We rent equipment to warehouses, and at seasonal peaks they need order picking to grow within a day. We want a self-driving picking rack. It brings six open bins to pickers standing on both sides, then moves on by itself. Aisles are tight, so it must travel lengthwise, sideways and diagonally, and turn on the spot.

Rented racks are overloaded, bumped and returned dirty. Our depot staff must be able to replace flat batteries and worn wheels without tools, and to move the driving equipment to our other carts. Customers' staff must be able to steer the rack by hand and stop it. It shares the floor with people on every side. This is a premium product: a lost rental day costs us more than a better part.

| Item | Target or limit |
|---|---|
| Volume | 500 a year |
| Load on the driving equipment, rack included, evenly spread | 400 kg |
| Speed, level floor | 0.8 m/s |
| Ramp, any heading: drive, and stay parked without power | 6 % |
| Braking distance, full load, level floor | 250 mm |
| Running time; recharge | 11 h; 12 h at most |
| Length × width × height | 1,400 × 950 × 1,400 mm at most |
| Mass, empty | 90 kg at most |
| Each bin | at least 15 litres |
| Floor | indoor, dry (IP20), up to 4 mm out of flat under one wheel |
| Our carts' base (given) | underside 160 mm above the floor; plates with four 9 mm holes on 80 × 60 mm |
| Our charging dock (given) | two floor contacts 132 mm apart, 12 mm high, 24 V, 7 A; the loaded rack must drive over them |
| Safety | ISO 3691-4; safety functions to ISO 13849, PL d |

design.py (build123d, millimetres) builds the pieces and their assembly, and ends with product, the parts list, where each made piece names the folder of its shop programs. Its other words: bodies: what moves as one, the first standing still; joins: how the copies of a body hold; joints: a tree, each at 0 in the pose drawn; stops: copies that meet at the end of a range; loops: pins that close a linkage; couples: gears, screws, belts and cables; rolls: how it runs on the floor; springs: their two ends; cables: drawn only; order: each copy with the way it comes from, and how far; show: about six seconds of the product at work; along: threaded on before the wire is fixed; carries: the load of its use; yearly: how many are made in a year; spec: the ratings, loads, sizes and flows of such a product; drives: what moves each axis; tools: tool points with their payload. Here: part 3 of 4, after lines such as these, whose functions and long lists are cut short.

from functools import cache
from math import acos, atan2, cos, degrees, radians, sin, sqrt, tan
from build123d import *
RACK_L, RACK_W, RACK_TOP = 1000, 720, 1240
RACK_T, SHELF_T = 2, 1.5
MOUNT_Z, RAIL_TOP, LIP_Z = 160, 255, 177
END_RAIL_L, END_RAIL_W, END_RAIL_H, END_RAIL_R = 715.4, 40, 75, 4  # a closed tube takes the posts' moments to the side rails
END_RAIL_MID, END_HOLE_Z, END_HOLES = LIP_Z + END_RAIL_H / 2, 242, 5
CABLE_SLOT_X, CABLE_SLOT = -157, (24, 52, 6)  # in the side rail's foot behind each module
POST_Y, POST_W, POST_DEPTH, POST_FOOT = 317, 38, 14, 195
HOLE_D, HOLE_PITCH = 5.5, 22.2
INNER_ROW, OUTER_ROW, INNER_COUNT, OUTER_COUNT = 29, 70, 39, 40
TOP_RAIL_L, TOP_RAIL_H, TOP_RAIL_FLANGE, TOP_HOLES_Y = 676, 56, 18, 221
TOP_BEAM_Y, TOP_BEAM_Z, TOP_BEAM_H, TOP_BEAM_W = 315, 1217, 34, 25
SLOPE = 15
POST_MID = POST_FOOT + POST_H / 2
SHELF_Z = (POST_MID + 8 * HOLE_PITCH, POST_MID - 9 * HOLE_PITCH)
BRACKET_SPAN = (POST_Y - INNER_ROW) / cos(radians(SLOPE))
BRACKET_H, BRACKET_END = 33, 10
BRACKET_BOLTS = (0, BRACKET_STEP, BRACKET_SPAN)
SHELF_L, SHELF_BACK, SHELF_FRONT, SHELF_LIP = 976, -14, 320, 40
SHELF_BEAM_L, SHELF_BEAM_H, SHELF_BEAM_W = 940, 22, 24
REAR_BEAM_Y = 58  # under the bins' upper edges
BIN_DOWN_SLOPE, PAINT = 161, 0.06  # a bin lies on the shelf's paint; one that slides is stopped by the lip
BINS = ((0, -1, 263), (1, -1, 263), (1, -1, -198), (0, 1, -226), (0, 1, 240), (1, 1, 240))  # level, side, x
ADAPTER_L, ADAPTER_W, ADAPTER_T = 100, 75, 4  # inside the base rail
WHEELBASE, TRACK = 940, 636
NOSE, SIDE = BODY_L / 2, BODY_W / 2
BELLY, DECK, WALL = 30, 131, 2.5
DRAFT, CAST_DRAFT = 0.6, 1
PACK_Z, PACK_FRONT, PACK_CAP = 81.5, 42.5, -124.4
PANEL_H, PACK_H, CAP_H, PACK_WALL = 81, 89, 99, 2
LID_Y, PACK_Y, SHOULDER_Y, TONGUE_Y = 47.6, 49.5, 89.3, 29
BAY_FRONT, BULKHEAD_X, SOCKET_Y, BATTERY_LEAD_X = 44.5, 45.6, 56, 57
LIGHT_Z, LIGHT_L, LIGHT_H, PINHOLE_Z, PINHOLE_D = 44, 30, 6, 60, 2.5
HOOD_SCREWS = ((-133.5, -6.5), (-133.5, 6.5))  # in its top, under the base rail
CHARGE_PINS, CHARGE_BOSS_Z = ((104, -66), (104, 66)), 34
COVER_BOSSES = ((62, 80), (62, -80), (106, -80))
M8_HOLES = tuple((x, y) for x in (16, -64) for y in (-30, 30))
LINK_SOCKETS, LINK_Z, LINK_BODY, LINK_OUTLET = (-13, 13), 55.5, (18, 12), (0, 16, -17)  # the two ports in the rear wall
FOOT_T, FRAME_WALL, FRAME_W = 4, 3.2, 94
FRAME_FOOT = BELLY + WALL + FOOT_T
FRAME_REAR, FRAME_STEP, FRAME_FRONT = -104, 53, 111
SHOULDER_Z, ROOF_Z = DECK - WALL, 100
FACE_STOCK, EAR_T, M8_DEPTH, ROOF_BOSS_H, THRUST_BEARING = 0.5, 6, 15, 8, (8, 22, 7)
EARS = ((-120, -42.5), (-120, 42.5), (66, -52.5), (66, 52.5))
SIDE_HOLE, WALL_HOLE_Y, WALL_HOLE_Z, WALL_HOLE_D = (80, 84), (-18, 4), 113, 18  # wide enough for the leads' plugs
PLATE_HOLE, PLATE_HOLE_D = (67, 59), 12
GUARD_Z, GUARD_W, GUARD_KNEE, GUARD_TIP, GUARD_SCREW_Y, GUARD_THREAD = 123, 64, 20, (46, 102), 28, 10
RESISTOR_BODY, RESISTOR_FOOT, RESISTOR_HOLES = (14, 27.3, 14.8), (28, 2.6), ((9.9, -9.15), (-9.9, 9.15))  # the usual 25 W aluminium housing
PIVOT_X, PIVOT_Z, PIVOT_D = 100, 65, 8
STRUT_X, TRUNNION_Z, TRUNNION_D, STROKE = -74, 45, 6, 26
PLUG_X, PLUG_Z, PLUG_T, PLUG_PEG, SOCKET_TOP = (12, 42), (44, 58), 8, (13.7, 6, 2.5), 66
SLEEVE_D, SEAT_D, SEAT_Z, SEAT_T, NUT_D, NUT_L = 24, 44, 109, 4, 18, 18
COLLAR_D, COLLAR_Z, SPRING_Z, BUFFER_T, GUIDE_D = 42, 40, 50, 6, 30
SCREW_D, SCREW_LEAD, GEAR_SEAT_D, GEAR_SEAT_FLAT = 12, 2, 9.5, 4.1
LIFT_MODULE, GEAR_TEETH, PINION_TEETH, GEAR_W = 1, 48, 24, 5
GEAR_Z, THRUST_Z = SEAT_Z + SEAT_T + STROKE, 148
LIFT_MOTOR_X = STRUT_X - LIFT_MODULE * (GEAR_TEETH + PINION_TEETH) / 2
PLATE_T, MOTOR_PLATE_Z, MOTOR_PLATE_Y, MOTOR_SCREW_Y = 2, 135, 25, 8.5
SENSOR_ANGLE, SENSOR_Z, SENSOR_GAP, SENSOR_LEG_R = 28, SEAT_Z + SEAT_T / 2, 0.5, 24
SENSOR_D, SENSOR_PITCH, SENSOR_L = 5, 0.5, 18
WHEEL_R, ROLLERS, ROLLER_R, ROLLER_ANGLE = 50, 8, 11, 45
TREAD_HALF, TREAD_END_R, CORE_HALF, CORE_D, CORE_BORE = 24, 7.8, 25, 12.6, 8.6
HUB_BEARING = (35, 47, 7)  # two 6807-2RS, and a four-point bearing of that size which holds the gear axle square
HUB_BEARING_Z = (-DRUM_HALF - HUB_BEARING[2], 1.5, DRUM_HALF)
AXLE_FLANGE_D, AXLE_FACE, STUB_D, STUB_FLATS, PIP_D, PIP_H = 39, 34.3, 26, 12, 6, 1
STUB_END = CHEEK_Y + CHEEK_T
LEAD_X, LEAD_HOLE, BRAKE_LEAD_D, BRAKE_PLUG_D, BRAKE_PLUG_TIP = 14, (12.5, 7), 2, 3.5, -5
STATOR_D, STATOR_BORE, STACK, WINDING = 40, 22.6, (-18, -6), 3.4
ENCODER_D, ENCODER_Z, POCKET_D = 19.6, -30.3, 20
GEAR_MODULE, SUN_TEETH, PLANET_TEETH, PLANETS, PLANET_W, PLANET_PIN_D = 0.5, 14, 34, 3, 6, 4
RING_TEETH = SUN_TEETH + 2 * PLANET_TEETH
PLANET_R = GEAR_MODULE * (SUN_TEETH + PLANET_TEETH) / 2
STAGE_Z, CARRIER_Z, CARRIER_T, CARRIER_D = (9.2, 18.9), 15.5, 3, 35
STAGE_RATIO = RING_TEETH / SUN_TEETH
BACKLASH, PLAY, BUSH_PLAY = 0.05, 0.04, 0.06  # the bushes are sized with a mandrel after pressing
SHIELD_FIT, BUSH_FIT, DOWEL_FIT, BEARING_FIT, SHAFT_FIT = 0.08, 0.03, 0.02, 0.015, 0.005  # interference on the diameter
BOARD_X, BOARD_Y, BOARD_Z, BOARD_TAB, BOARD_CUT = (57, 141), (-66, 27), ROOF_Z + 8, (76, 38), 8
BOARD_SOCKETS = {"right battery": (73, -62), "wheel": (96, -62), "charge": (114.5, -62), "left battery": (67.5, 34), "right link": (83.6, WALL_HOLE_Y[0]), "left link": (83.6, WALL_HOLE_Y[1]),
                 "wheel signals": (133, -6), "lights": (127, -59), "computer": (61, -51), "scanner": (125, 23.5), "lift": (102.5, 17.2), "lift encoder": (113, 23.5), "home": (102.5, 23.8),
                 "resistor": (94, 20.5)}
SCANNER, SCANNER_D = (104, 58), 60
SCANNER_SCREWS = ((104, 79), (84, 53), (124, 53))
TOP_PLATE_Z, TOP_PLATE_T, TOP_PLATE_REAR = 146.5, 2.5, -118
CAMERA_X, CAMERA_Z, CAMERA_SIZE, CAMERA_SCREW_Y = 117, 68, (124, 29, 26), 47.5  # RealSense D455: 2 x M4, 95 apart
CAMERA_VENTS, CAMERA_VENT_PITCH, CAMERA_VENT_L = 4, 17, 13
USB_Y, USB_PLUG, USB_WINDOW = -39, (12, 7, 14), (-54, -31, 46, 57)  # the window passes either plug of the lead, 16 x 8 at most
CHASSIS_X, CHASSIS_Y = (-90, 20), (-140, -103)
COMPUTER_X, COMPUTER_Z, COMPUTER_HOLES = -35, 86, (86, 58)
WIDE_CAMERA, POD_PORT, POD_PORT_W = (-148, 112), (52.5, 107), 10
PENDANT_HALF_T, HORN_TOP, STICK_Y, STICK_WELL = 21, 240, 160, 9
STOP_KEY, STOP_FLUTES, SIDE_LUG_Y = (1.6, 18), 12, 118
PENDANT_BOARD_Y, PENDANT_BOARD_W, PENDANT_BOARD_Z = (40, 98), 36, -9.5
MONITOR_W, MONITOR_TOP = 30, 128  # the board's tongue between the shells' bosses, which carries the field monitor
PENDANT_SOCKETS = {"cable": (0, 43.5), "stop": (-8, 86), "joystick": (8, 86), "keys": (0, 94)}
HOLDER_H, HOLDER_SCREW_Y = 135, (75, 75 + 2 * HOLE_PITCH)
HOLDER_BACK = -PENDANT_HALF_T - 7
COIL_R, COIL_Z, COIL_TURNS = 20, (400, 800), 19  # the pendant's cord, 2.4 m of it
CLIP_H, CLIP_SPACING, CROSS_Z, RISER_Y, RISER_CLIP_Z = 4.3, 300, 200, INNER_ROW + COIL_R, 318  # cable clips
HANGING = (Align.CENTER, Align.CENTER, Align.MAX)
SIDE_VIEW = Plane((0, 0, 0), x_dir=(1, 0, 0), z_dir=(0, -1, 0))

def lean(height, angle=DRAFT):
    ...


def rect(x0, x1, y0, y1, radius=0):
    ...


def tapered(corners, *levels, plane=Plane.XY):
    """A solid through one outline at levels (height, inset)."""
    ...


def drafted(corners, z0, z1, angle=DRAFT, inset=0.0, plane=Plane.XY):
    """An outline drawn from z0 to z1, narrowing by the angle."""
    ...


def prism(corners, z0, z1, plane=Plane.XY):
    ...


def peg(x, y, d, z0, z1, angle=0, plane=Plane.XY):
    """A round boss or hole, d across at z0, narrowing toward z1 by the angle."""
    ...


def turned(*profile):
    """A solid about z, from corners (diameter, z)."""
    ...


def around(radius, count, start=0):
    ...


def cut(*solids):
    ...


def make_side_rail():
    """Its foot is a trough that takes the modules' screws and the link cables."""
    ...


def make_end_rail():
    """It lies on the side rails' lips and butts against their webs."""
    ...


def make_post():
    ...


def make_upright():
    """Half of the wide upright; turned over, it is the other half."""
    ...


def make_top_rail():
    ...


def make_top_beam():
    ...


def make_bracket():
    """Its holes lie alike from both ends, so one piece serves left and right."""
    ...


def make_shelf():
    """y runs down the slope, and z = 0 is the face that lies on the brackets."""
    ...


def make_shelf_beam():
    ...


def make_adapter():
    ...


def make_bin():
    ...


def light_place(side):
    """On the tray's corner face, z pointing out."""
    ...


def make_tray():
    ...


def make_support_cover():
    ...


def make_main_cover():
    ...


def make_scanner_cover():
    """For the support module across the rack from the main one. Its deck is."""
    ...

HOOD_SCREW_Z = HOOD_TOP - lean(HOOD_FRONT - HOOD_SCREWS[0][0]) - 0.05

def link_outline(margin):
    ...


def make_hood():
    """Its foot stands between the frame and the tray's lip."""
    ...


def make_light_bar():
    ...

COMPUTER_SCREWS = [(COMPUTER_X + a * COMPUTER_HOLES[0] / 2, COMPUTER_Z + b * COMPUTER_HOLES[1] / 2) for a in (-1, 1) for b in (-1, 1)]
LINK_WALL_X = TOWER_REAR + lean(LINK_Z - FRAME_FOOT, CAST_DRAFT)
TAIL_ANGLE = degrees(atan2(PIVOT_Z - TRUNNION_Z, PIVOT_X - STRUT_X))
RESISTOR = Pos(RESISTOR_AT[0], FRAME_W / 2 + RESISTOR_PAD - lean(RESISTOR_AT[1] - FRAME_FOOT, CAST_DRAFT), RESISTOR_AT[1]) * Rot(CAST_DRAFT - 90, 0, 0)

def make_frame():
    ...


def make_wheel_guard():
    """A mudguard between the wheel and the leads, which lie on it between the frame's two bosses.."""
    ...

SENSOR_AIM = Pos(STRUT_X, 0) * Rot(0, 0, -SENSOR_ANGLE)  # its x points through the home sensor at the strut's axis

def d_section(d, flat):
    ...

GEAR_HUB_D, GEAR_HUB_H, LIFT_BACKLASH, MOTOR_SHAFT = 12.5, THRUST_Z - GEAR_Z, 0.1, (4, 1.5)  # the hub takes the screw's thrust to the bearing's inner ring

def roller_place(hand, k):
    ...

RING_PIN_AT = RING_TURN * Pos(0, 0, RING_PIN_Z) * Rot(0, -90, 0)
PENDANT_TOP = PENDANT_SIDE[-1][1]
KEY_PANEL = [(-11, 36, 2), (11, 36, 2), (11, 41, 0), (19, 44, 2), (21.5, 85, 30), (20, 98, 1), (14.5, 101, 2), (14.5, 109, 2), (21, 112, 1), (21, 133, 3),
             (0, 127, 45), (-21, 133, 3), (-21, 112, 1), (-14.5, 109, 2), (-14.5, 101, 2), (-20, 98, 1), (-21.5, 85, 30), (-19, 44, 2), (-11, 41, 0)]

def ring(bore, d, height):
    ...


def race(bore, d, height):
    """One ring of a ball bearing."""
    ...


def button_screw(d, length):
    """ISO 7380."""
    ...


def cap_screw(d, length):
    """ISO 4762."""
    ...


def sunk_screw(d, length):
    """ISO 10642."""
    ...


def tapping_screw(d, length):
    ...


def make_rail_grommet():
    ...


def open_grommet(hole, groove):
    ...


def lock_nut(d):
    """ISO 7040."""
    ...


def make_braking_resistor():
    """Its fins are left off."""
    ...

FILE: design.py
def make_lead_screw():
    journal = THRUST_BEARING[0] + SHAFT_FIT
    with BuildPart() as lead:
        add(turned((0, BELLY + 1), (5.4, BELLY + 1), (6, BELLY + 1.3), (6, FRAME_FOOT + 1.1), (SCREW_D, FRAME_FOOT + 1.1), (SCREW_D, GEAR_Z), (journal, GEAR_Z), (journal, THRUST_Z + 6.5), (7, THRUST_Z + 7), (0, THRUST_Z + 7)))
        extrude(d_section(GEAR_SEAT_D - PLAY, GEAR_SEAT_FLAT - PLAY / 2).moved(Pos(0, 0, GEAR_Z)), THRUST_Z - GEAR_Z, dir=(0, 0, 1))
    return lead.part


def make_gearmotor():
    with BuildPart() as motor:
        add(turned((0, -68), (21, -68), (21, -58), (24.4, -58), (24.4, -27), (25, -27), (25, 0), (7, 0), (7, 2.5), (4.1, 2.5), (4.1, -6), (0, -6)))
        cut(*(peg(0, side * MOTOR_SCREW_Y, 3, 0, -6) for side in (-1, 1)))
    return motor.part


def make_gearmotor_shaft():
    with BuildPart() as shaft:
        add(peg(0, 0, 4, -6, GEAR_Z + 0.3 - MOTOR_PLATE_Z))
        extrude(d_section(*MOTOR_SHAFT), 9.4, dir=(0, 0, 1))
    return shaft.part


SENSOR_NOSE = SENSOR_LEG_R + PLATE_T - SEAT_D / 2 - SENSOR_GAP


def make_home_sensor():
    """Its thread sets the gap to the spring seat's flange; the lock nut is drawn on it."""
    with BuildPart() as sensor:
        add(turned((0, SENSOR_NOSE - SENSOR_L), (SENSOR_D, SENSOR_NOSE - SENSOR_L), (SENSOR_D, -2), (8, -2), (8, 0), (SENSOR_D, 0), (SENSOR_D, SENSOR_NOSE), (0, SENSOR_NOSE)))
    return sensor.part


def make_cell_block():
    """Eight 21700 cells in two staggered rows, with their holders, protection board and plug."""
    cell, first = 21.3, -108
    with BuildPart() as block:
        for row in (0, 1):
            add([peg(first + (k + row / 2) * (cell + 0.4), PACK_Y + 11 + row * 18.8, cell, -35, 35, plane=SIDE_VIEW) for k in range(4)])
        add([prism(rect(first - 11, first + 87, PACK_Y, SIDE - PACK_WALL - 0.3, 6), side * 35, side * 37, SIDE_VIEW) for side in (-1, 1)])
        add(prism(rect(first + 80, PACK_FRONT - 5, -36, 36), PACK_Y, PACK_Y + 1.6))
        add(prism(rect(PACK_FRONT - 14, PACK_FRONT + 0.4, -7, 7), PACK_Y + 0.1, SOCKET_Y + 5))
        cut(prism(rect(PACK_FRONT - 8, PACK_FRONT + 1, -6.05, 6.05), SOCKET_Y - 2.55, SOCKET_Y + 2.55))
    return block.part


def make_battery_socket():
    """Minus, plus, minus: a pack meets it rightly on either flank, whichever way up."""
    with BuildPart() as socket:
        add(prism(rect(-4.9, 4.9, -6.9, 6.9), BULKHEAD_X - 2, BATTERY_LEAD_X, Plane.YZ))
        add([prism(rect(-7, 7, -9, 9), BULKHEAD_X + side * 0.85, BULKHEAD_X + side * 2.3, Plane.YZ) for side in (-1, 1)])
        add(prism(rect(-2.5, 2.5, -6, 6, 1), PACK_FRONT - 7, BULKHEAD_X, Plane.YZ))
    return socket.part


def make_charge_pin():
    with BuildPart() as pin:
        add(turned((0, -4), (4, -4, 1.8), (4, -1), (8, -1), (8, 0), (6, 0), (6, 13.5), (2, 13.5), (2, 16), (0, 16)))
    return pin.part


def make_led_strip():
    with BuildPart() as strip:
        add(prism(rect(-13, 13, -3.5, 3.5, 1), -WALL - 3, -WALL - 1.2))
    return strip.part


def make_link_socket():
    """z points into the module. The flange lies between frame and hood, and two barbs catch behind the frame's wall."""
    half, catch = LINK_BODY[1] / 2, FRAME_WALL + 0.05
    with BuildPart() as socket:
        add([prism(link_outline(1), -0.6, 0), prism(link_outline(0), 0, 13)])
        add([prism([(side * (half - 0.1), catch), (side * (half + 0.7), catch), (side * (half - 0.1), catch + 4)], -4, 4, Plane.YZ) for side in (-1, 1)])
        cut(prism(link_outline(-1.95), -0.6, 9), prism(rect(-2.5, 2.5, 0, half - 1.3), 2, 9))
    return socket.part


def link_plug(angled):
    """Its latch is its key too; the cable leaves upward."""
    _, outlet, along = LINK_OUTLET
    nose = LINK_BODY[1] / 2 - 2
    with BuildPart() as plug:
        add([prism(link_outline(-2), -0.6, 8), prism(link_outline(-0.3), along - 7 if angled else -10, -0.6)])
        add(prism([(nose - 0.1, 2.05), (nose + 0.6, 2.05), (nose - 0.1, 6)], -2, 2, Plane.YZ))
        if angled:
            add(peg(0, along, 11, 0, -outlet, 3, SIDE_VIEW))
    return plug.part


def make_scanner_base():
    with BuildPart() as base:
        add(turned((0, 0), (56, 0), (58, 1), (58, DECK - ROOF_Z - PLATE_T), (12, DECK - ROOF_Z - PLATE_T), (12, 36), (0, 36)))
        cut(*(peg(x - SCANNER[0], y - SCANNER[1], 3, 0, 7) for x, y in SCANNER_SCREWS))
    return base.part


def make_scanner_head():
    foot, top = DECK - ROOF_Z - PLATE_T + 0.5, TOP_PLATE_Z - ROOF_Z - PLATE_T - 1
    with BuildPart() as head:
        add(turned((12.1, foot), (SCANNER_D, foot), (SCANNER_D, top, 1.5), (0, top), (0, 36), (12.1, 36)))
        cut(*(peg(side * 7, 38, 8, 26, 40, plane=Plane.YZ) for side in (-1, 1)))
    return head.part


def camera_plan(inset):
    long, high, _ = CAMERA_SIZE
    return rect(-long / 2 + inset, long / 2 - inset, -high / 2 + inset, high / 2 - inset, high / 2 - inset - 0.1)


USB_PORT = Pos(USB_Y, -CAMERA_SIZE[1] / 2, 10) * Rot(-90, 0, 0)  # in the camera's underside; z points into it, y to its back


def usb_tongue(grip=0.0):
    """USB-C, 8.3 x 2.5; grip: how far the socket's springs are spread."""
    return prism(rect(-4.15, 4.15, -1.25 - grip / 2, 1.25 + grip / 2, 1.2), 0, 6.5)


def make_camera_plug():
    wide, high, long = USB_PLUG
    with BuildPart() as plug:
        add([usb_tongue(PLAY), prism(rect(-wide / 2, wide / 2, -4, long - 4, 2), -high, 0)])
    return plug.part


def make_depth_camera():
    _, high, deep = CAMERA_SIZE
    with BuildPart() as camera:
        add(tapered(camera_plan(0), (0, 3), (5, 0), (deep - 2, 0), (deep, 1.5)))
        cut(prism(camera_plan(3), deep - 3, deep), *(peg(side * CAMERA_SCREW_Y, 0, 4, 0, 6) for side in (-1, 1)))
        cut(usb_tongue().moved(USB_PORT))
        with BuildSketch(SIDE_VIEW.offset(high / 2)), Locations((0, 8)), GridLocations(CAMERA_VENT_PITCH, 0, CAMERA_VENTS, 1):
            SlotOverall(CAMERA_VENT_L, 1.5)
        extrude(amount=-1.5, mode=Mode.SUBTRACT)
    return camera.part


def make_camera_glass():
    deep = CAMERA_SIZE[2]
    with BuildPart() as glass:
        add(prism(camera_plan(3), deep - 3, deep - 0.2))
        cut(*(peg(x, 0, 13, deep, deep - 2, 35) for x in (-47.5, 12, 47.5)), drafted(rect(-20, -2, -6.5, 6.5, 6.4), deep, deep - 2, 35))
    return glass.part


def make_wide_camera():
    with BuildPart() as camera:
        add(turned((0, -10), (18, -10), (18, -2.7), (13.9, -2.7), (13.9, 0.5), (8, 0.5), (6, 2, 3), (0, 2)))
        add(prism(rect(-12.5, 12.5, -12.5, 12.5, 2), -11.6, -10))
    return camera.part


def make_computer_carrier():
    with BuildPart() as carrier:
        add(prism(rect(-50, 50, -39.5, 39.5, 3), 0, 1.6))
        add([prism(rect(33, 50, y - 7, y + 7), 1.6, 15) for y in (-16, 0, 16)])
        cut(*(peg(x - COMPUTER_X, z - COMPUTER_Z, 3.2, 0, 2) for x, z in COMPUTER_SCREWS))
    return carrier.part


def make_computer_module():
    with BuildPart() as module:
        add(prism(rect(-40, 30, -22.5, 22.5), 1.6, 12))
        add([prism(rect(-35, 25, y - 0.75, y + 0.75), 12, 24) for y in range(-18, 19, 6)])
        add(prism(rect(-25, 15, -20, 20, 3), 24, 34))
        cut(turned((16, 27), (37, 27), (37, 34), (16, 34)).moved(Pos(-5, 0, 0)))
    return module.part


def make_antenna():
    with BuildPart() as antenna:
        Box(16, 40, 0.8, align=HANGING)
    return antenna.part


def make_stop_switch():
    """Its nut is drawn on it, tight on the shells' wall; two keys take the twist of the release."""
    nut = -WALL - lean(10, 3)
    with BuildPart() as switch:
        add(turned((0, -24), (20, -24), (20, nut), (16, nut), (16, 0), (30, 0), (30, 5), (12, 5), (12, 9), (0, 9)))
        Box(*STOP_KEY, -nut, align=HANGING)
    return switch.part


def make_stop_button():
    with BuildPart() as button:
        add(turned((0, 9), (32, 9), (31, 22, 3), (0, 22)))
        cut(*(peg(x, y, 5, 9, 22) for x, y in around(17.4, STOP_FLUTES)))
    return button.part


def make_joystick():
    with BuildPart() as stick:
        add(turned((0, -22), (22, -22), (22, 0), (27, 0), (27, 3, 1.5), (10, 4), (10, 7), (18, 7), (18, 11, 1.5), (0, 10)))
    return stick.part


def make_key_panel():
    with BuildPart() as panel:
        add(tapered(KEY_PANEL, (0, 0.15), (0.6, 0.15)))
    return panel.part


def make_grommet():
    with BuildPart() as grommet:
        add(turned((6, -6), (12, -6), (12, -3), (9, -3), (9, 0), (11, 0), (8.5, 14), (6, 14)))
    return grommet.part


# ================================================================ where the copies stand
CORNERS = ((-1, -1), (1, -1), (1, 1), (-1, 1))  # the main module first, then along the bus
MODULES = [Pos(x * WHEELBASE / 2, y * TRACK / 2) * Rot(0, 0, 0 if x > 0 else 180) for x, y in CORNERS]
HANDS = [x * y for x, y in CORNERS]  # the rollers on the floor lie square to the rack's diagonals
MAIN, FAR_MODULE, HERE = MODULES[0], MODULES[2], Pos()
SCANNING = {0: "scanner", 2: "far scanner"}  # on diagonal corners, so that each sees along two sides of the rack
SCANNER_PLACES = [MODULES[k] * Pos(*SCANNER, ROOF_Z + PLATE_T) for k in SCANNING]
ENDS = (HERE, Rot(0, 0, 180))
OVER = Rot(180, 0, 0)
TO_LEFT, TO_RIGHT, TO_FRONT, TO_REAR = Rot(-90, 0, 0), Rot(90, 0, 0), Rot(0, 90, 0), Rot(0, -90, 0)
HUB = Pos(0, 0, WHEEL_R) * TO_LEFT
PIVOT, STRUT = Pos(PIVOT_X, 0, PIVOT_Z), Pos(STRUT_X, 0)
LIFT_MOTOR = Pos(LIFT_MOTOR_X, 0, MOTOR_PLATE_Z)
SENSOR = SENSOR_AIM * Pos(-SENSOR_LEG_R - PLATE_T, 0, SENSOR_Z) * TO_FRONT
PINION = LIFT_MOTOR * Rot(0, 0, 180 / PINION_TEETH)
PACKS = [Pos(0, 0, PACK_Z) * way for way in (TO_LEFT, TO_RIGHT)]
CHEEK_FACES = [end * Pos(0, -STUB_END) * TO_RIGHT for end in ENDS]
LIGHTS = [light_place(side) for side in (1, -1)]
CAMERA = Pos(CAMERA_X, 0, CAMERA_Z) * Plane.YZ.location
COMPUTER = Pos(COMPUTER_X, CHASSIS_Y[1] - 8, COMPUTER_Z) * TO_RIGHT
ROLLER_PLACES = [module * HUB * roller_place(hand, k) for module, hand in zip(MODULES, HANDS) for k in range(ROLLERS)]
PLANET_PLACES = [HUB * Pos(0, 0, z) * Rot(0, 0, angle) * Pos(PLANET_R, 0) * Rot(0, 0, -angle * RING_TEETH / PLANET_TEETH) for z in STAGE_Z for angle in range(0, 360, 360 // PLANETS)]


def shelf_place(level, side):
    return ENDS[side < 0] * Pos(0, INNER_ROW, SHELF_Z[level]) * Rot(-SLOPE, 0, 0)


SHELVES = [shelf_place(level, side) for level in (1, 0) for side in (-1, 1)]
SHELF_BOLTS = [shelf * Pos(end * RACK_L / 2, y) * Rot(0, end * 90, 0) for shelf in SHELVES for end in (-1, 1) for y in BRACKET_BOLTS]
PENDANT_AT = Pos(RACK_L / 2 + RACK_T - HOLDER_BACK, INNER_ROW, POST_MID + 12 * HOLE_PITCH - HOLDER_SCREW_Y[0])
PENDANT, HOLDER = PENDANT_AT * Plane.YZ.location, PENDANT_AT * Rot(0, 0, 90)
HOLDER_BOLTS = [PENDANT_AT * Pos(HOLDER_BACK, 0, z) * TO_FRONT for z in HOLDER_SCREW_Y]
STOP = PENDANT * Pos(0, PENDANT_TOP) * TO_LEFT
LINK_PORTS = [Pos(LINK_WALL_X, y, LINK_Z) * Rot(0, CAST_DRAFT, 0) * Plane.YZ.location for y in LINK_SOCKETS]
# Each plug's module and socket (right, left): three links, the pendant, and last the terminator
LINK_PLUGS = ((0, 1), (1, 0), (1, 1), (2, 0), (2, 1), (3, 0), (0, 0), (3, 1))
PLUG_PLACES = [MODULES[k] * LINK_PORTS[j] for k, j in LINK_PLUGS]
OUTER_LINK_Y, INNER_LINK_Y, END_RAIL_X = TRACK / 2 + LINK_SOCKETS[1], TRACK / 2 + LINK_SOCKETS[0], (RACK_L - END_RAIL_W) / 2
# Each cable clip, after the piece that it sticks to
CLIPS = [*((f"Side rail-{1 + (y > 0)}", Pos(side * CLIP_SPACING / 2, y, MOUNT_Z + RACK_T)) for y in (-OUTER_LINK_Y, -INNER_LINK_Y, OUTER_LINK_Y) for side in (-1, 1)),
         *(("End rail-1", Pos(RACK_L / 2 - END_RAIL_W, side * CLIP_SPACING / 2, CROSS_Z) * TO_REAR * Rot(0, 0, 90)) for side in (-1, 1)),
         ("End rail-1", Pos(END_RAIL_X, 0, LIP_Z) * OVER * Rot(0, 0, 90)), ("Upright-1", Pos(RACK_L / 2 + RACK_T, RISER_Y, RISER_CLIP_Z) * TO_FRONT)]


def each(piece, *places):
    """A copy at each of these places in every module."""
    return [module * place * piece for module in MODULES for place in places or [HERE]]


def at(points, z, turn=HERE):
    return [Pos(x, y, z) * turn for x, y in points]


def spread(piece, places):
    return [place * piece for place in places]


# ================================================================ names, joints and wiring
PER_MODULE = {"Roller core": 8, "Roller tread": 8, "Roller bearing": 16, "Roller washer": 16, "Roller pin": 8, "Roller sleeve": 8, "Carrier screw": 8, "Carrier dowel": 2, "Hub bearing outer": 2, "Hub bearing inner": 2, "Planet": 6, "Gear bush": 6,
              "First stage pin": 3, "Second stage pin": 3, "Can screw": 3, "Pivot bush": 2, "Latch": 2, "Latch screw": 4, "Trunnion pin": 2, "Gearmotor screw": 2,
              "Motor plate screw": 2, "Board standoff": 4, "Board screw": 4, "Nose plate screw": 4, "Cover screw": 3, "Tray screw": 4, "Foot screw": 2, "Guard screw": 2, "Resistor screw": 2, "Hood screw": 2, "Link socket": 2,
              "Battery socket": 2, "Battery case": 2, "Battery lid": 2, "Cell block": 2, "Light bar": 2, "LED strip": 2, "Charge pin": 2, "Charge washer": 2, "Charge nut": 2, "Wall grommet": 2, "Mounting screw": 4}


def copies(k, *pieces):
    """The names of module k's copies of these pieces."""
    return [f"{piece}-{k * PER_MODULE.get(piece, 1) + j + 1}" for piece in pieces for j in range(PER_MODULE.get(piece, 1))]


def one(k, piece, j=0):
    return copies(k, piece)[j]


def numbered(piece, count, first=1):
    return [f"{piece}-{first + j}" for j in range(count)]


def carriers(k):
    return numbered("Right carrier" if HANDS[k] > 0 else "Left carrier", 2, 1 + 2 * (k // 2))


def keyed(k, half):
    """The wheel's plug or socket, which are keyed to its hand."""
    return numbered(f"{'Right' if HANDS[k] > 0 else 'Left'} wheel {half}", 1, 1 + k // 2)


def cover(k):
    return ("Main cover-1", "Support cover-1", "Scanner cover-1", "Support cover-2")[k]


def scanner(k):
    return copies(list(SCANNING).index(k), "Scanner base", "Scanner head")


def point(place, *xyz):
    return [round(v, 4) for v in (place * Pos(*xyz)).position]


def way(place, *xyz):
    return [round(v, 6) for v in ((place * Pos(*xyz)).position - place.position).normalized()]


def module_bodies(k):
    n, bearings, washers = k + 1, copies(k, "Roller bearing"), copies(k, "Roller washer")
    return {
        f"seat {n}": copies(k, "Spring seat", "Lead nut", "Buffer", "Spring"),
        f"collar {n}": copies(k, "Collar", "Trunnion pin"),
        f"screw {n}": copies(k, "Lead screw", "Lift gear", "Thrust bearing inner"),
        f"pinion {n}": copies(k, "Lift pinion", "Gearmotor shaft"),
        f"arm {n}": copies(k, "Motor cheek", "Gear cheek", "Pivot tube", "Pivot bush", "Latch", "Latch screw", "Socket screw", "Motor axle", "Gear axle", "Second stage pin",
                           "Motor can", "Can screw", "Motor key", "Stator", "End shield", "Brake", "Encoder board", "Hub bearing inner", "Axle bearing inner", "Rear bearing outer", "Front bearing outer") + keyed(k, "plug") + keyed(k, "socket"),
        f"wheel {n}": copies(k, "Drum", "Ring gear", "Hub bearing outer", "Axle bearing outer", "Ring pin", "Carrier screw", "Carrier dowel", "Roller pin", "Roller sleeve") + carriers(k),
        f"rotor {n}": copies(k, "Rotor shaft", "Rotor", "Brake hub", "Encoder magnet", "Rear bearing inner", "Front bearing inner"),
        f"sun {n}": copies(k, "Sun carrier", "First stage pin", "Pilot bush"),
        **{f"planet {n}{'abcdef'[j]}": [name, one(k, "Gear bush", j)] for j, name in enumerate(copies(k, "Planet"))},
        **{f"roller {n}{'abcdefgh'[j]}": [one(k, "Roller core", j), one(k, "Roller tread", j), *bearings[2 * j:2 * j + 2], *washers[2 * j:2 * j + 2]] for j in range(ROLLERS)},
    }


def hinge(name, on, place, **more):
    return {"name": name, "type": "hinge", "on": on, "moves": name, "at": point(place, 0, 0, 0), "axis": way(place, 0, 0, 1), **more}


def module_joints(k):
    n, module = k + 1, MODULES[k]
    slide = {"type": "slide", "at": point(module * STRUT, 0, 0, SPRING_Z), "axis": [0, 0, 1], "range": [0, STROKE]}
    return [
        hinge(f"arm {n}", "frame", module * PIVOT * TO_LEFT),
        {"name": f"lift {n}", "on": "frame", "moves": f"seat {n}", **slide, "after": {f"suspension {n}": 0}},
        {"name": f"suspension {n}", "on": f"seat {n}", "moves": f"collar {n}", **slide, "after": {f"lift {n}": 0}},
        hinge(f"screw {n}", "frame", module * STRUT * Pos(0, 0, THRUST_Z)),
        hinge(f"pinion {n}", "frame", module * LIFT_MOTOR),
        hinge(f"wheel {n}", f"arm {n}", module * HUB),
        hinge(f"rotor {n}", f"arm {n}", module * HUB),
        hinge(f"sun {n}", f"arm {n}", module * HUB * Pos(0, 0, STAGE_Z[1])),
        *(hinge(f"planet {n}{'abcdef'[j]}", f"sun {n}" if j < PLANETS else f"arm {n}", module * place) for j, place in enumerate(PLANET_PLACES)),
        *(hinge(f"roller {n}{'abcdefgh'[j]}", f"wheel {n}", ROLLER_PLACES[k * ROLLERS + j]) for j in range(ROLLERS)),
    ]


def module_couples(k):
    n, planets, ring_gear = k + 1, copies(k, "Planet"), one(k, "Ring gear")
    on_ring, on_sun = RING_TEETH / PLANET_TEETH, -PLANET_TEETH / SUN_TEETH
    first, overall = on_ring * (1 + STAGE_RATIO), (1 + STAGE_RATIO) ** 2 - 1
    return [
        *({"follows": f"planet {n}{c}", "drive": f"wheel {n}", "ratio": on_ring, "between": [name, ring_gear]} for c, name in zip("def", planets[PLANETS:])),
        {"follows": f"sun {n}", "drive": f"planet {n}d", "ratio": on_sun, "between": [one(k, "Sun carrier"), planets[PLANETS]]},
        *({"follows": f"planet {n}{c}", "drive": f"wheel {n}", "ratio": first, "between": [name, ring_gear], "planet": True} for c, name in zip("abc", planets)),
        {"follows": f"rotor {n}", "drive": f"planet {n}a", "ratio": -overall / first, "between": [one(k, "Rotor shaft"), planets[0]], "planet": True},
        {"follows": f"screw {n}", "drive": f"lift {n}", "ratio": -360 / SCREW_LEAD, "between": copies(k, "Lead screw", "Lead nut"), "unit": True},
        {"follows": f"pinion {n}", "drive": f"screw {n}", "ratio": -GEAR_TEETH / PINION_TEETH, "between": copies(k, "Lift pinion", "Lift gear")},
    ]

def module_joins(k):
    pairs = lambda how, some, others: [[a, b, how] for a, b in zip(some, others)]
    onto = lambda how, base, *pieces: [[name, base, how] for name in copies(k, *pieces)]
    cores, cheeks = copies(k, "Roller core"), copies(k, "Motor cheek", "Gear cheek")
    core_ends = [core for core in cores for _ in "ab"]
    return [
        *pairs("overmould", copies(k, "Roller tread"), cores), *pairs("press", copies(k, "Roller bearing"), core_ends), *pairs("glue", copies(k, "Roller washer"), core_ends),
        *([pin, carrier, "press" if (j + end) % 2 else "glue"] for end, carrier in enumerate(carriers(k)) for j, pin in enumerate(copies(k, "Roller pin"))),
        *pairs("glue", copies(k, "Roller sleeve"), copies(k, "Roller pin")), *onto("glue", one(k, "Drum"), "Ring gear"),
        *pairs("press", copies(k, "Hub bearing outer", "Axle bearing outer"), [carriers(k)[1], one(k, "Drum"), carriers(k)[0]]),
        *pairs("press", copies(k, "Hub bearing inner", "Axle bearing inner"), copies(k, "Motor axle", "End shield", "Gear axle")),
        *pairs("press", copies(k, "Gear bush"), copies(k, "Planet")),
        *onto("press", one(k, "Drum"), "Ring pin", "Carrier dowel"), *onto("press", one(k, "Sun carrier"), "First stage pin", "Pilot bush"), *onto("press", one(k, "Gear axle"), "Second stage pin"),
        *onto("press", one(k, "Motor can"), "End shield"), *onto("press", one(k, "End shield"), "Front bearing outer"), *onto("glue", one(k, "Motor can"), "Motor key", "Stator", "Rear bearing outer"),
        *onto("press", one(k, "Rotor shaft"), "Rear bearing inner", "Front bearing inner", "Brake hub"), *onto("glue", one(k, "Rotor shaft"), "Rotor", "Encoder magnet"),
        *onto("glue", one(k, "End shield"), "Brake"), *onto("snap", one(k, "Frame"), "Link socket"),
        *onto("glue", one(k, "Motor axle"), "Encoder board"), [*keyed(k, "plug"), one(k, "Motor axle"), "glue"], *pairs("snap", copies(k, "Latch"), copies(k, "Motor axle", "Gear axle")),
        *([cheek_name, one(k, "Pivot tube"), "weld"] for cheek_name in cheeks), *onto("press", one(k, "Pivot tube"), "Pivot bush"),
        *onto("press", one(k, "Frame"), "Pivot pin"), *onto("glue", one(k, "Frame"), "Thrust bearing outer"), *onto("press", one(k, "Lead screw"), "Thrust bearing inner"),
        *onto("glue", one(k, "Spring seat"), "Lead nut", "Buffer"), *onto("press", one(k, "Collar"), "Trunnion pin"),
        *onto("glue", one(k, "Gearmotor shaft"), "Lift pinion"), *onto("press", one(k, "Foot plate"), "Foot bush"), *onto("press", one(k, "Nose plate"), "Board standoff"),
        *onto("glue", one(k, "Tray"), "Light bar"), *pairs("glue", copies(k, "LED strip"), copies(k, "Light bar")),
        *pairs("weld", copies(k, "Battery lid"), copies(k, "Battery case")), *pairs("glue", copies(k, "Cell block"), copies(k, "Battery lid")), *onto("snap", one(k, "Tray"), "Battery case"),
    ]


PLUGS = numbered("Link plug", len(LINK_PLUGS) - 1) + ["Terminator-1"]


def rack_joins():
    """The frame is MIG welded; shelf, beam and brackets are spot welded."""
    joins = [[rail, side, "weld"] for rail in numbered("End rail", 3) for side in numbered("Side rail", 2)]
    for end in (0, 1):
        standing = numbered("Post", 2, 2 * end + 1) + numbered("Upright", 2, 2 * end + 1)
        joins += [[name, f"{rail}-{end + 1}", "weld"] for name in standing for rail in ("End rail", "Top rail")]
        joins += [[beam, f"Top rail-{end + 1}", "weld"] for beam in numbered("Top beam", 2)]
    for j in range(len(SHELVES)):
        joins += [[name, f"Shelf-{j + 1}", "weld"] for name in (*numbered("Shelf beam", 2, 2 * j + 1), *numbered("Bracket", 2, 2 * j + 1))]
    joins += [[f"Cable clip-{j + 1}", base, "glue"] for j, (base, _) in enumerate(CLIPS)]
    joins += [[name, one(k, "Link socket", j), "snap"] for name, (k, j) in zip(PLUGS, LINK_PLUGS)]
    return joins + [[f"Bin-{j + 1}", f"Shelf-{2 * (1 - level) + (side > 0) + 1}", "rests"] for j, (level, side, _) in enumerate(BINS)]


UP, DOWN, FORE, AFT, LEFT, RIGHT = (0, 0, 1), (0, 0, -1), (1, 0, 0), (-1, 0, 0), (0, 1, 0), (0, -1, 0)


def put(names, direction=None, travel=30, place=HERE):
    return {"put": names, **({"from": way(place, *direction), "travel": travel} if direction else {})}


def lead(names, place, *moves):
    """Put in along several straight moves, given from its place outward."""
    return {"put": names, "path": [[round(v, 3) for v in (place * Pos(*move)).position - place.position] for move in moves]}


def group(name, steps, direction, travel, place=HERE):
    """Built aside, then put in as one."""
    return [{"group": name, "steps": steps}, put([f"@{name}"], direction, travel, place)]


def wheel_steps(k):
    n, m = k + 1, MODULES[k]
    fit = lambda direction, travel, *pieces: put(copies(k, *pieces), direction, travel, m)
    hub_bearing = lambda j, direction, travel: put([one(k, "Hub bearing inner", j), one(k, "Hub bearing outer", j)], direction, travel, m)
    planets, screws, dowels = copies(k, "Planet"), copies(k, "Carrier screw"), copies(k, "Carrier dowel")
    bushed = lambda j: group(f"planet set {n}{'abcdef'[j]}", [put([planets[j]]), put([one(k, "Gear bush", j)], RIGHT, 8, m)], RIGHT, 10, m)
    rotor = [fit(None, 0, "Rotor shaft"), fit(RIGHT, 40, "Brake", "Brake hub"),
             *group(f"shield {n}", [fit(None, 0, "End shield"), fit(RIGHT, 8, "Front bearing inner", "Front bearing outer")], RIGHT, 40, m), fit(RIGHT, 25, "Rotor"),
             fit(RIGHT, 10, "Rear bearing inner", "Rear bearing outer"), fit(RIGHT, 6, "Encoder magnet")]
    motor = [fit(None, 0, "Motor can"),
             *group(f"motor axle {n}", [fit(None, 0, "Motor axle"), fit(LEFT, 12, "Encoder board"), hub_bearing(0, LEFT, 12)], RIGHT, 10, m), fit(LEFT, 35, "Can screw"), fit(LEFT, 25, "Motor key"), fit(LEFT, 30, "Stator"),
             *group(f"rotor set {n}", rotor, LEFT, 35, m)]
    steps = [fit(None, 0, "Drum"), put(dowels[:1], LEFT, 12, m), put(dowels[1:], RIGHT, 12, m), hub_bearing(1, LEFT, 30), put(copies(k, "Ring pin"), UP, 15, m * HUB * RING_PIN_AT),
             fit(LEFT, 25, "Ring gear"), *group(f"motor {n}", motor, RIGHT, 55, m),
             *group(f"first stage {n}", [fit(None, 0, "Sun carrier"), fit(RIGHT, 10, "Pilot bush"), fit(RIGHT, 12, "First stage pin"), *bushed(0), *bushed(1), *bushed(2)], LEFT, 22, m),
             *group(f"second stage {n}", [fit(None, 0, "Gear axle"), fit(RIGHT, 18, "Second stage pin"), fit(RIGHT, 18, "Axle bearing inner", "Axle bearing outer"), *bushed(3), *bushed(4), *bushed(5)], LEFT, 12, m),
             put(carriers(k)[:1], LEFT, 30, m), put(screws[:4], LEFT, 25, m), put(carriers(k)[1:], RIGHT, 30, m), put(screws[4:], RIGHT, 25, m), put(keyed(k, "plug"), RIGHT, 12, m)]
    for j in range(ROLLERS):
        place = ROLLER_PLACES[k * ROLLERS + j]
        roller = [put([one(k, "Roller core", j)]), put([one(k, "Roller tread", j)], UP, 55, place),
                  *(put([one(k, piece, 2 * j + end)], side, 12, place) for piece in ("Roller bearing", "Roller washer") for end, side in enumerate((UP, DOWN))),
                  put([one(k, "Roller sleeve", j)], UP, 55, place)]
        steps += [*group(f"roller set {n}{'abcdefgh'[j]}", roller, FORE, 25, place), put([one(k, "Roller pin", j)], DOWN if j % 2 else UP, 70, place)]
    return steps


def module_steps(k):
    """Every lead is laid and plugged in, and its slit grommet put round it, while the board lies open; cover and wheel guard come after."""
    n, m = k + 1, MODULES[k]
    fit = lambda direction, travel, *pieces: put(copies(k, *pieces), direction, travel, m)
    single = lambda piece, j, direction, travel: put([one(k, piece, j)], direction, travel, m)
    lift_drive = [fit(None, 0, "Motor plate"), fit(DOWN, 45, "Gearmotor", "Gearmotor shaft"), fit(UP, 15, "Gearmotor screw"), fit(UP, 10, "Lift pinion"), put(copies(k, "Home sensor"), DOWN, 10, m * SENSOR)]
    strut = [fit(None, 0, "Spring seat"), fit(UP, 22, "Lead nut"), fit(DOWN, 80, "Buffer"), fit(DOWN, 80, "Spring"), fit(DOWN, 50, "Collar"), single("Trunnion pin", 0, LEFT, 15), single("Trunnion pin", 1, RIGHT, 15),
             *group(f"screw set {n}", [fit(None, 0, "Lead screw"), fit(UP, 20, "Lift gear"), fit(UP, 12, "Thrust bearing inner", "Thrust bearing outer")], UP, 90, m)]
    arm = [fit(None, 0, "Pivot tube"), fit(RIGHT, 12, "Motor cheek"), fit(LEFT, 12, "Gear cheek"), single("Pivot bush", 0, LEFT, 14), single("Pivot bush", 1, RIGHT, 14),
           single("Latch", 0, RIGHT, 8), put(copies(k, "Latch screw")[:2], RIGHT, 10, m), single("Latch", 1, LEFT, 8), put(copies(k, "Latch screw")[2:], LEFT, 10, m), put(keyed(k, "socket"), RIGHT, 12, m), fit(RIGHT, 10, "Socket screw")]
    nose = [fit(None, 0, "Nose plate"), fit(DOWN, 12, "Board standoff"), fit(UP, 6, "Plate grommet")]
    tray = [fit(None, 0, "Tray"), fit(DOWN, 20, "Charge pin"), fit(UP, 15, "Charge washer"), fit(UP, 15, "Charge nut"), fit(UP, 20, "Battery socket"),
            *(put([one(k, piece, j)], DOWN, 10, m * LIGHTS[j]) for j in (0, 1) for piece in ("Light bar", "LED strip"))]
    camera, roof, pod = [], [], []
    if k in SCANNING:
        before = list(SCANNING).index(k)
        nose += [put(scanner(k), UP, 15), put(numbered("Scanner screw", 3, 3 * before + 1), DOWN, 12)]
        roof = [put(["Scanner plate-1" if k else "Top plate-1"], UP, 20), put(numbered("Top plate screw", 4, 4 * before + 1), UP, 20)]
    if k == 0:
        plugged = [put(["Depth camera-1", "Camera glass-1"]), put(["Camera plug-1"], DOWN, 10)]
        camera = group("camera", [put(["Camera bracket-1"]), put(["Camera bezel-1"], FORE, 10, m), *group("plugged camera", plugged, FORE, 30, m), put(numbered("Camera screw", 2), AFT, 12, m)], FORE, 50, m)
        chassis = [put(["Pod chassis-1"]), put(numbered("Clinch nut", 2), DOWN, 8), put(numbered("Clinch nut", 2, 3), UP, 8), put(numbered("Computer standoff", 4), LEFT, 12, m),
                   put(["Computer carrier-1", "Computer module-1"], RIGHT, 40, m), put(numbered("Computer screw", 4), RIGHT, 40, m)]
        pod = [*group("pod", [put(["Pod shell-1"]), put(["Wide camera-1"], AFT, 14, m), put(["Antenna-1"], DOWN, 100)], RIGHT, 70, m), *group("computer", chassis, DOWN, 120),
               put(numbered("Pod screw", 2), UP, 15), put(["Pod floor-1"], DOWN, 10), put(numbered("Pod screw", 2, 3), DOWN, 12)]
    packs = [step for j, side in enumerate((LEFT, RIGHT)) for step in group(
        f"battery {n}{'ab'[j]}", [put([one(k, "Battery lid", j)]), single("Cell block", j, side, 10), single("Battery case", j, side, 70)], AFT, 195, m)]
    return [fit(None, 0, "Frame"), fit(AFT, 20, "Link socket"), *group(f"strut {n}", strut, DOWN, 125, m),
            *group(f"lift drive {n}", lift_drive, DOWN, 115, m), fit(DOWN, 115, "Motor plate screw"),
            {"group": f"swing arm {n}", "steps": arm}, lead([f"@swing arm {n}"], m, (12, 0, lean(12, TAIL_ANGLE)), (190, 0, 0)), fit(LEFT, 105, "Pivot pin"),
            fit(RIGHT, 8, "Lead grommet"), fit(FORE, 8, "Wall grommet"), *group(f"foot {n}", [fit(None, 0, "Foot plate"), fit(UP, 8, "Foot bush")], DOWN, 12, m), fit(DOWN, 15, "Foot screw"),
            *(put(copies(k, piece), UP, 15, m * RESISTOR) for piece in ("Braking resistor", "Resistor screw")),
            *group(f"nose {n}", nose, UP, 65, m), *camera, fit(UP, 20, "Nose plate screw"), fit(UP, 15, "Drive board"), fit(UP, 15, "Board screw"),
            *group(f"tray set {n}", tray, DOWN, 65, m), fit(DOWN, 15, "Tray screw"), put([cover(k)], UP, 130), fit(DOWN, 90, "Cover screw"), fit(UP, 135, "Hood"), fit(UP, 15, "Hood screw"), *roof, *pod,
            fit(DOWN, 100, "Wheel guard"), fit(DOWN, 105, "Guard screw"), *group(f"wheel set {n}", wheel_steps(k), DOWN, 80, m), *packs]


def rack_steps():
    steps = [put(["Side rail-1"]), put(numbered("End rail", 3), LEFT, 100), put(["Side rail-2"], LEFT, 100)]
    for end, out in enumerate((FORE, AFT)):
        steps += [put(numbered("Post", 2, 2 * end + 1) + numbered("Upright", 2, 2 * end + 1), out, 30), put([f"Top rail-{end + 1}"], UP, 70)]
    return steps + [put(["Top beam-1"], RIGHT, 60), put(["Top beam-2"], LEFT, 60)]


def order():
    steps = rack_steps()
    for k in range(len(MODULES)):
        steps += [*group(f"module {k + 1}", module_steps(k), DOWN, 30), put(copies(k, "Adapter"), FORE, 115, MODULES[k]), put(copies(k, "Mounting screw"), UP, 115), put(copies(k, "Rail grommet"), UP, 8)]
    steps += [put([name], DOWN, 15, place) for name, place in zip(PLUGS, PLUG_PLACES)] + [put([f"Cable clip-{j + 1}"], UP, 10, place) for j, (_, place) in enumerate(CLIPS)]
    for j, shelf in enumerate(SHELVES):
        parts = [put([f"Shelf-{j + 1}"]), put([*numbered("Shelf beam", 2, 2 * j + 1), *numbered("Bracket", 2, 2 * j + 1)], DOWN, 40, shelf)]
        steps += group(f"shelf set {j + 1}", parts, UP, 60, shelf)
        for end, (out, back) in enumerate(((AFT, FORE), (FORE, AFT))):
            steps += [put(numbered("Shelf screw", 3, 6 * j + 3 * end + 1), out, 25, shelf), lead(numbered("Shelf nut", 3, 6 * j + 3 * end + 1), shelf, [40 * v for v in back], (0, 0, -35), (0, 400, 0))]
    front = [put(["Pendant front-1"]), put(["Joystick-1"], FORE, 35), put(["Key panel-1"], FORE, 5)]
    pendant = [put(["Pendant back-1"]), put(["Pendant board-1"], FORE, 15), put(numbered("Pendant board screw", 4), FORE, 15), put(["Stop switch-1", "Stop button-1"], FORE, 40), put(["Grommet-1"], FORE, 20),
               *group("pendant face", front, FORE, 35), put(numbered("Pendant screw", 4), FORE, 30), put(numbered("Pendant screw", 2, 5), AFT, 30)]
    steps += [put(["Pendant holder-1"], FORE, 20), put(numbered("Holder screw", 2), FORE, 14), put(numbered("Holder nut", 2), AFT, 15), *group("pendant", pendant, UP, 160)]
    return steps + [lead([f"Bin-{j + 1}"], HERE, (0, 0, 32), (0, side * 360, 0)) for j, (_, side, _) in enumerate(BINS)]


def cable(d, place, *corners, finish="black rubber"):
    """Corners (x, y, z) on the frame, or with a body's name last; each is rounded to over three diameters."""
    points, bodies = [Vector(*c[:3]) for c in corners], [c[3] if len(c) > 3 else "frame" for c in corners]
    ways = [(b - a).normalized() for a, b in zip(points, points[1:])]
    stations = [(bodies[0], points[0], ways[0])]
    for body, corner, come, go in zip(bodies[1:], points[1:], ways, ways[1:]):
        reach = lean(3.1 * d, come.get_angle(go) / 2)
        stations += [(body, corner - come * reach, come), (body, corner + go * reach, go)]
    stations.append((bodies[-1], points[-1], ways[-1]))
    return {"d": d, "finish": finish, "through": [[body, point(place, *p), way(place, *w)] for body, p, w in stations]}


def pair(d, place, *corners):
    """A red and a black wire side by side."""
    return [cable(d, place, *([v + side * 0.38 * d for v in corner] for corner in corners), finish=f"{colour} rubber") for side, colour in ((1, "red"), (-1, "black"))]


PLUG_LEVEL, OVER_BOARD = BOARD_Z + 5.5, BOARD_Z + 16


def socket(name, dx=0):
    x, y = BOARD_SOCKETS[name]
    return x + dx, y, PLUG_LEVEL


def over_edge(name, y, z, dx=0):
    """Up from z beside the drive board, and over its edge into a socket."""
    x, _, top = socket(name, dx)
    return (x, y, z), (x, y, top), socket(name, dx)


def from_above(name):
    """Down into an upright socket."""
    return (*BOARD_SOCKETS[name], OVER_BOARD), socket(name)


def over_wheel(y, rise=0):
    """Along the wheel guard, then down and through the frame's step."""
    return (-GUARD_KNEE, y, GUARD_Z + 3 + rise), (24, y, GUARD_Z + 3 + rise), (39.5, y, WALL_HOLE_Z + 1 + rise), (60, y, WALL_HOLE_Z + 1 + rise)


def module_cables(k):
    m, arm, (right_pin, left_pin), left_hole = MODULES[k], f"arm {k + 1}", CHARGE_PINS, WALL_HOLE_Y[1]
    way_out, lead_y, lead_z = (SIDE_HOLE[0] - 1, SIDE_HOLE[1] + 3), -AXLE_FACE - PLUG_T / 2, (PLUG_Z[1] + SOCKET_TOP) / 2
    wheel_x, winding = BOARD_SOCKETS["wheel"][0], STACK[0] - WINDING
    beside, through = (PLATE_HOLE[0] - 0.7, PLATE_HOLE[1]), (PLATE_HOLE[0] + 2.6, PLATE_HOLE[1] - 1)
    links = [cable(5.5, m, point(port, 0, 0, 13), point(port, 0, 0, 20), (-95, side * 34, LINK_Z), (-95, side * 34, 120), (-62, side * 32, 122), *over_wheel(y), socket(name))
             for port, side, y, name in zip(LINK_PORTS, (-1, 1), WALL_HOLE_Y, ("right link", "left link"))]
    return [
        cable(4, m, (LEAD_X - 0.4, winding, WHEEL_R, arm), (LEAD_X - 0.4, 2.5 - AXLE_FACE, WHEEL_R, arm)),
        cable(1.6, m, (LEAD_X, BRAKE_PLUG_TIP, WHEEL_R, arm), (LEAD_X, winding, WHEEL_R, arm)),
        cable(1.5, m, (6, ENCODER_Z + 2.2, WHEEL_R, arm), (10.8, ENCODER_Z + 2.2, WHEEL_R, arm), (10.8, 1.5 - AXLE_FACE, WHEEL_R, arm)),
        cable(5, m, (PLUG_X[1] + 1, lead_y, lead_z, arm), (50, lead_y, lead_z, arm), (65, -18, lead_z), (way_out[0], -18, way_out[1]), (way_out[0], -80, way_out[1]), (wheel_x, -80, PLUG_LEVEL), socket("wheel")),
        cable(3, m, socket("wheel"), (wheel_x, -50, OVER_BOARD), *from_above("wheel signals")),
        *pair(3, m, (BATTERY_LEAD_X, -SOCKET_Y, PACK_Z), (73, -SOCKET_Y, PACK_Z), *over_edge("right battery", -78.5, PACK_Z)),
        *pair(3, m, (BATTERY_LEAD_X, SOCKET_Y, PACK_Z), (*beside, PACK_Z), (*beside, PLUG_LEVEL), socket("left battery")),
        cable(3, m, point(RESISTOR, 0, -RESISTOR_BODY[1] / 2, 8), point(RESISTOR, 0, -RESISTOR_BODY[1] / 2 - 4, 8), (*through, 95), (*through, OVER_BOARD), (through[0] + 2, 34, OVER_BOARD), *from_above("resistor")),
        cable(2.5, m, (*right_pin, 46), (*right_pin, 54), *over_edge("charge", -73, 80, -1.5), finish="red rubber"),
        cable(2.5, m, (*left_pin, 46), (111, 64, 46), (117, 54, 37.5), *over_edge("charge", -73, 37.5, 2.5)),
        cable(2.6, m, (128.4, -74.9, LIGHT_Z + 3.5), (127, -72, 70), (127, -72, OVER_BOARD), *from_above("lights")),
        cable(2.6, m, (128.3, -74.8, 42), (122, -68.5, 38), (122, 68.5, 38), (128.3, 74.8, 42)),
        *links,
        cable(3, m, (LIFT_MOTOR_X, -10.5, 72), (LIFT_MOTOR_X, -25, 72), (LIFT_MOTOR_X, -25, 112), (-60, -27, 112), (-38, -16, 126), *over_wheel(left_hole - 5.3, -0.5), (70, -1, OVER_BOARD), *from_above("lift")),
        cable(2, m, (96, 13.5, OVER_BOARD), *from_above("lift encoder")),
        cable(2.5, m, point(SENSOR, 0, 0, SENSOR_NOSE - SENSOR_L), point(SENSOR, 0, 0, -28), (-121, 26, 94), (-95, 27, 94), (-50, 23, 114), (-32, 8, 131), *over_wheel(left_hole - 3.8, 3), (68, 4, OVER_BOARD),
              *from_above("home")),
    ]


def pendant_socket(name, z=PENDANT_BOARD_Z + 6):
    return *PENDANT_SOCKETS[name], z


def main_cables():
    port, computer, usb = POD_PORT[0], (COMPUTER_X + 50, -119), point(CAMERA * USB_PORT, -USB_PLUG[0] / 2, USB_PLUG[2] - 7, -USB_PLUG[1] / 2)
    return [
        *(cable(2.5, MODULES[k], (118, 32.6, OVER_BOARD), *from_above("scanner")) for k in SCANNING),
        cable(3, MAIN, *from_above("computer")[::-1], (port, -62, OVER_BOARD), (port, -85, PLUG_LEVEL), (port, computer[1], PLUG_LEVEL), (*computer, 104)),
        cable(3, MAIN, usb, (113, -52, usb[2]), (84, -62, 56), (port, -72, 66), (port, -72, 96), (port, computer[1], 96), (*computer, 88)),
        cable(2, MAIN, (49.6, WIDE_CAMERA[0], 104), (36, WIDE_CAMERA[0], 104), (30, computer[1], 72), (*computer, 72)),
        cable(1.2, MAIN, (-118, -130, SHOULDER_Z - 0.8), (-118, -130, 110), (-100, -116, 100), (-80, -113.3, 100)),
        cable(4, PENDANT, (0, 6, 0), (0, 12, 0), (0, 26, PENDANT_BOARD_Z + 6), pendant_socket("cable")),
        cable(2.5, PENDANT, pendant_socket("stop"), pendant_socket("stop", 5.5), (-8, MONITOR_TOP - 2, 5.5), (-8, MONITOR_TOP + 15, -13.5), (-4, 178, -13.5), (0, PENDANT_TOP - 24, -4)),
        cable(2, PENDANT, pendant_socket("joystick"), pendant_socket("joystick", 4), (8, 120, 4), (0, STICK_Y - 11, 1)),
        cable(2, PENDANT, pendant_socket("keys"), pendant_socket("keys", 4), (0, 90, 12), (0, 90, PENDANT_HALF_T - 0.6)),
    ]


def link_cables():
    """They rise behind the modules into the side rails' troughs, and cross on the far end rail; the pendant's cord hangs coiled behind the far upright."""
    ends = [point(place, *LINK_OUTLET) for place in PLUG_PLACES]
    trough, level, under, riser = MOUNT_Z + RACK_T + CLIP_H, LIP_Z + 6, LIP_Z - CLIP_H, RACK_L / 2 + RACK_T + CLIP_H
    into_trough = lambda a: [a, (*a[:2], level), (0.8 * a[0], a[1], level), (0.6 * a[0], a[1], trough)]
    to_end_rail = lambda a: [a, (*a[:2], CROSS_Z), (RACK_L / 2 - END_RAIL_W - CLIP_H, a[1], CROSS_Z)]
    (x, y, _), (low, high), corners = point(PENDANT, 0, 0, 0), COIL_Z, 4 * COIL_TURNS - 1
    coil = [(x + COIL_R * a, y + COIL_R * b, low + (high - low) * k / corners) for k, (a, b) in enumerate((((-1, 1), (-1, -1), (1, -1), (1, 1)) * COIL_TURNS)[:corners])]
    return [
        *(cable(6, HERE, *run(ends[j]), *run(ends[j + 1])[::-1]) for j, run in ((0, into_trough), (2, to_end_rail), (4, into_trough))),
        cable(6, HERE, *into_trough(ends[6]), (190, -INNER_LINK_Y, trough), (250, -290, 190), (380, -290, 190), (430, -230, 190), (440, -170, under), (END_RAIL_X, -120, under), (END_RAIL_X, RISER_Y, under),
              (521, RISER_Y, under), (521, RISER_Y, 230), (riser, RISER_Y, 290), (riser, RISER_Y, 345), *coil, (x + COIL_R, y + COIL_R, high + 20), (x, y, high + 70), point(PENDANT, 0, 6, 0), finish="grey rubber"),
    ]


def made(folder, material, finish, **more):
    return {"folder": folder, "material": material, "finish": finish, **more}


def bought(name, finish, material, grams, **more):
    return {"bought": name, "finish": finish, "material": material, "grams": grams, **more}


def threads(d, pitch, spans, male=False):
    return [{"male": male, "d": d, "pitch": pitch, "from": list(a), "to": list(b)} for a, b in spans]


RACK_BLUE, SHELL_BLACK = "#1f5288 paint", "#2e3030 plastic"
WHEEL_MOTOR = "frameless brushless motor 40 x 12, 12 V 96 W, 7050 rpm, 0.13 N m rated and 0.27 peak, with Hall sensors, keyway and a socket for the brake"
GEARMOTOR = "planetary geared DC motor 25 mm, 12 V 12 W, 150 rpm, 0.55 N m, with encoder"
LEAD_SET = "lead screw Tr12x2 with machined ends and bronze nut 18 x 18"
HUB_BEARING_NAME = "ball bearing 6807-2RS C4, 35 x 47 x 7"
AXLE_BEARING_NAME = "sealed thin-section four-point contact bearing, 35 x 47 x 7, with 0.025 of play, which its fit takes up"
THRUST_BEARING_NAME = "angular contact ball bearing 708 A, 8 x 22 x 7, 30 degrees"
FRONT_BEARING_NAME = "ball bearing MR148-2RS, 8 x 14 x 4"
BRAKE_NAME = "enclosed spring-applied holding brake 32 x 10 with two-pole plug, 0.25 N m, over-excited: released by 12 V 7 W for 0.2 s, held open by 6 V 1.8 W"
SCANNER_NAME = "time-of-flight laser scanner with brushless motor, 360 degrees, 15 m, 5 V 2 W"
CAMERA_NAME = "stereo depth camera RealSense D455, USB-C, 5 V 3.5 W"
COMPUTER_NAME = "embedded GPU computer Jetson Orin NX on its carrier, with Wi-Fi, heat sink and fan, 9 to 20 V 15 W"
STOP_NAME = "emergency stop button 16 mm, twist to release, 2 NC, 24 V 3 A"

if __name__ == "__main__":
    m3x6, m4x8, m4x10, m5x12 = (button_screw(*size) for size in ((3, 6), (4, 8), (4, 10), (5, 12)))
    small_tapping, m5_nut, standoff = tapping_screw(2.9, 9.5), lock_nut(5), ring(3, 4.2, 8)
    roller_ends = [place * turn * Pos(0, 0, CORE_HALF) for place in ROLLER_PLACES for turn in (HERE, OVER)]
    hub_inner, hub_outer, hub_places = race(HUB_BEARING[0], 40.4, HUB_BEARING[2]), race(40.5, *HUB_BEARING[1:]), [HUB * Pos(0, 0, z) for z in HUB_BEARING_Z]
    assembly = Compound(children=[
        *spread(make_side_rail(), [end * Pos(0, -RACK_W / 2) for end in ENDS]),  # Side rail
        *spread(make_end_rail(), [Pos(0, 0, END_RAIL_MID) * p for p in (ENDS[1] * Pos(-RACK_L / 2, 0), Pos(-RACK_L / 2, 0), ENDS[1] * Pos(-END_RAIL_W / 2, 0))]),  # End rail
        *spread(make_post(), [end * Pos(RACK_L / 2, side * POST_Y) for end in ENDS for side in (-1, 1)]),  # Post
        *spread(make_upright(), [end * Pos(RACK_L / 2, 0, POST_MID) * turn for end in ENDS for turn in (HERE, OVER)]),  # Upright
        *spread(make_top_rail(), [end * Pos(-RACK_L / 2, 0, RACK_TOP - TOP_RAIL_H / 2) for end in ENDS[::-1]]),  # Top rail
        *spread(make_top_beam(), [end * Pos(0, -TOP_BEAM_Y, TOP_BEAM_Z) for end in ENDS]),  # Top beam
        *spread(make_shelf(), [shelf * Pos(0, 0, BRACKET_H / 2) for shelf in SHELVES]),  # Shelf
        *spread(make_shelf_beam(), [shelf * Pos(0, y, (BRACKET_H - SHELF_BEAM_H) / 2) * turn for shelf in SHELVES for y, turn in zip((REAR_BEAM_Y, SHELF_FRONT - 2), ENDS)]),  # Shelf beam
        *spread(make_bracket(), [shelf * Pos(0, BRACKET_SPAN / 2) * end * Pos(-RACK_L / 2, 0) for shelf in SHELVES for end in ENDS]),  # Bracket
        *spread(m5x12, [bolt * Pos(0, 0, RACK_T) for bolt in SHELF_BOLTS]),  # Shelf screw
        *spread(m5_nut, [bolt * Pos(0, 0, -RACK_T) * OVER for bolt in SHELF_BOLTS]),  # Shelf nut
        *spread(make_bin(), [shelf_place(level, side) * Pos(side * x, BIN_DOWN_SLOPE, BRACKET_H / 2 + SHELF_T + PAINT) for level, side, x in BINS]),  # Bin
        *each(make_adapter(), Pos(0, 0, MOUNT_Z + RACK_T)),  # Adapter
        *each(cap_screw(8, 20), *at(M8_HOLES, MOUNT_Z + RACK_T + ADAPTER_T)),  # Mounting screw
        *each(make_rail_grommet(), Pos(CABLE_SLOT_X, 0, MOUNT_Z)),  # Rail grommet

        *each(make_frame()),  # Frame
        *each(open_grommet(WALL_HOLE_D, FRAME_WALL + 0.5), Pos(SIDE_HOLE[0], lean(SIDE_HOLE[1] - FRAME_FOOT, CAST_DRAFT) - FRAME_W / 2 - 0.25, SIDE_HOLE[1]) * TO_LEFT),  # Lead grommet
        *each(open_grommet(WALL_HOLE_D, FRAME_WALL + 0.5), *(Pos(FRAME_STEP + 0.5, y, WALL_HOLE_Z) * TO_REAR for y in WALL_HOLE_Y)),  # Wall grommet
        *each(open_grommet(PLATE_HOLE_D, PLATE_T), Pos(*PLATE_HOLE, ROOF_Z)),  # Plate grommet
        *each(make_wheel_guard()),  # Wheel guard
        *each(m4x10, *(Pos(0, side * GUARD_SCREW_Y, GUARD_Z - PLATE_T) * OVER for side in (-1, 1))),  # Guard screw
        *each(make_braking_resistor(), RESISTOR),  # Braking resistor
        *each(cap_screw(3, 8), *(RESISTOR * place for place in at(RESISTOR_HOLES, RESISTOR_FOOT[1]))),  # Resistor screw
        *each(make_tray()),  # Tray

        *each(button_screw(4, 12), *at(EARS, BELLY, OVER)),  # Tray screw
        MAIN * make_main_cover(),  # Main cover-1
        *spread(make_support_cover(), MODULES[1::2]),  # Support cover
        FAR_MODULE * make_scanner_cover(),  # Scanner cover-1
        *each(tapping_screw(3.5, 13), *at(COVER_BOSSES, ROOF_Z, OVER)),  # Cover screw
        *each(make_hood()),  # Hood
        *each(sunk_screw(3, 10), *at(HOOD_SCREWS, HOOD_SCREW_Z)),  # Hood screw
        *each(make_light_bar(), *LIGHTS),  # Light bar
        *each(make_led_strip(), *LIGHTS),  # LED strip
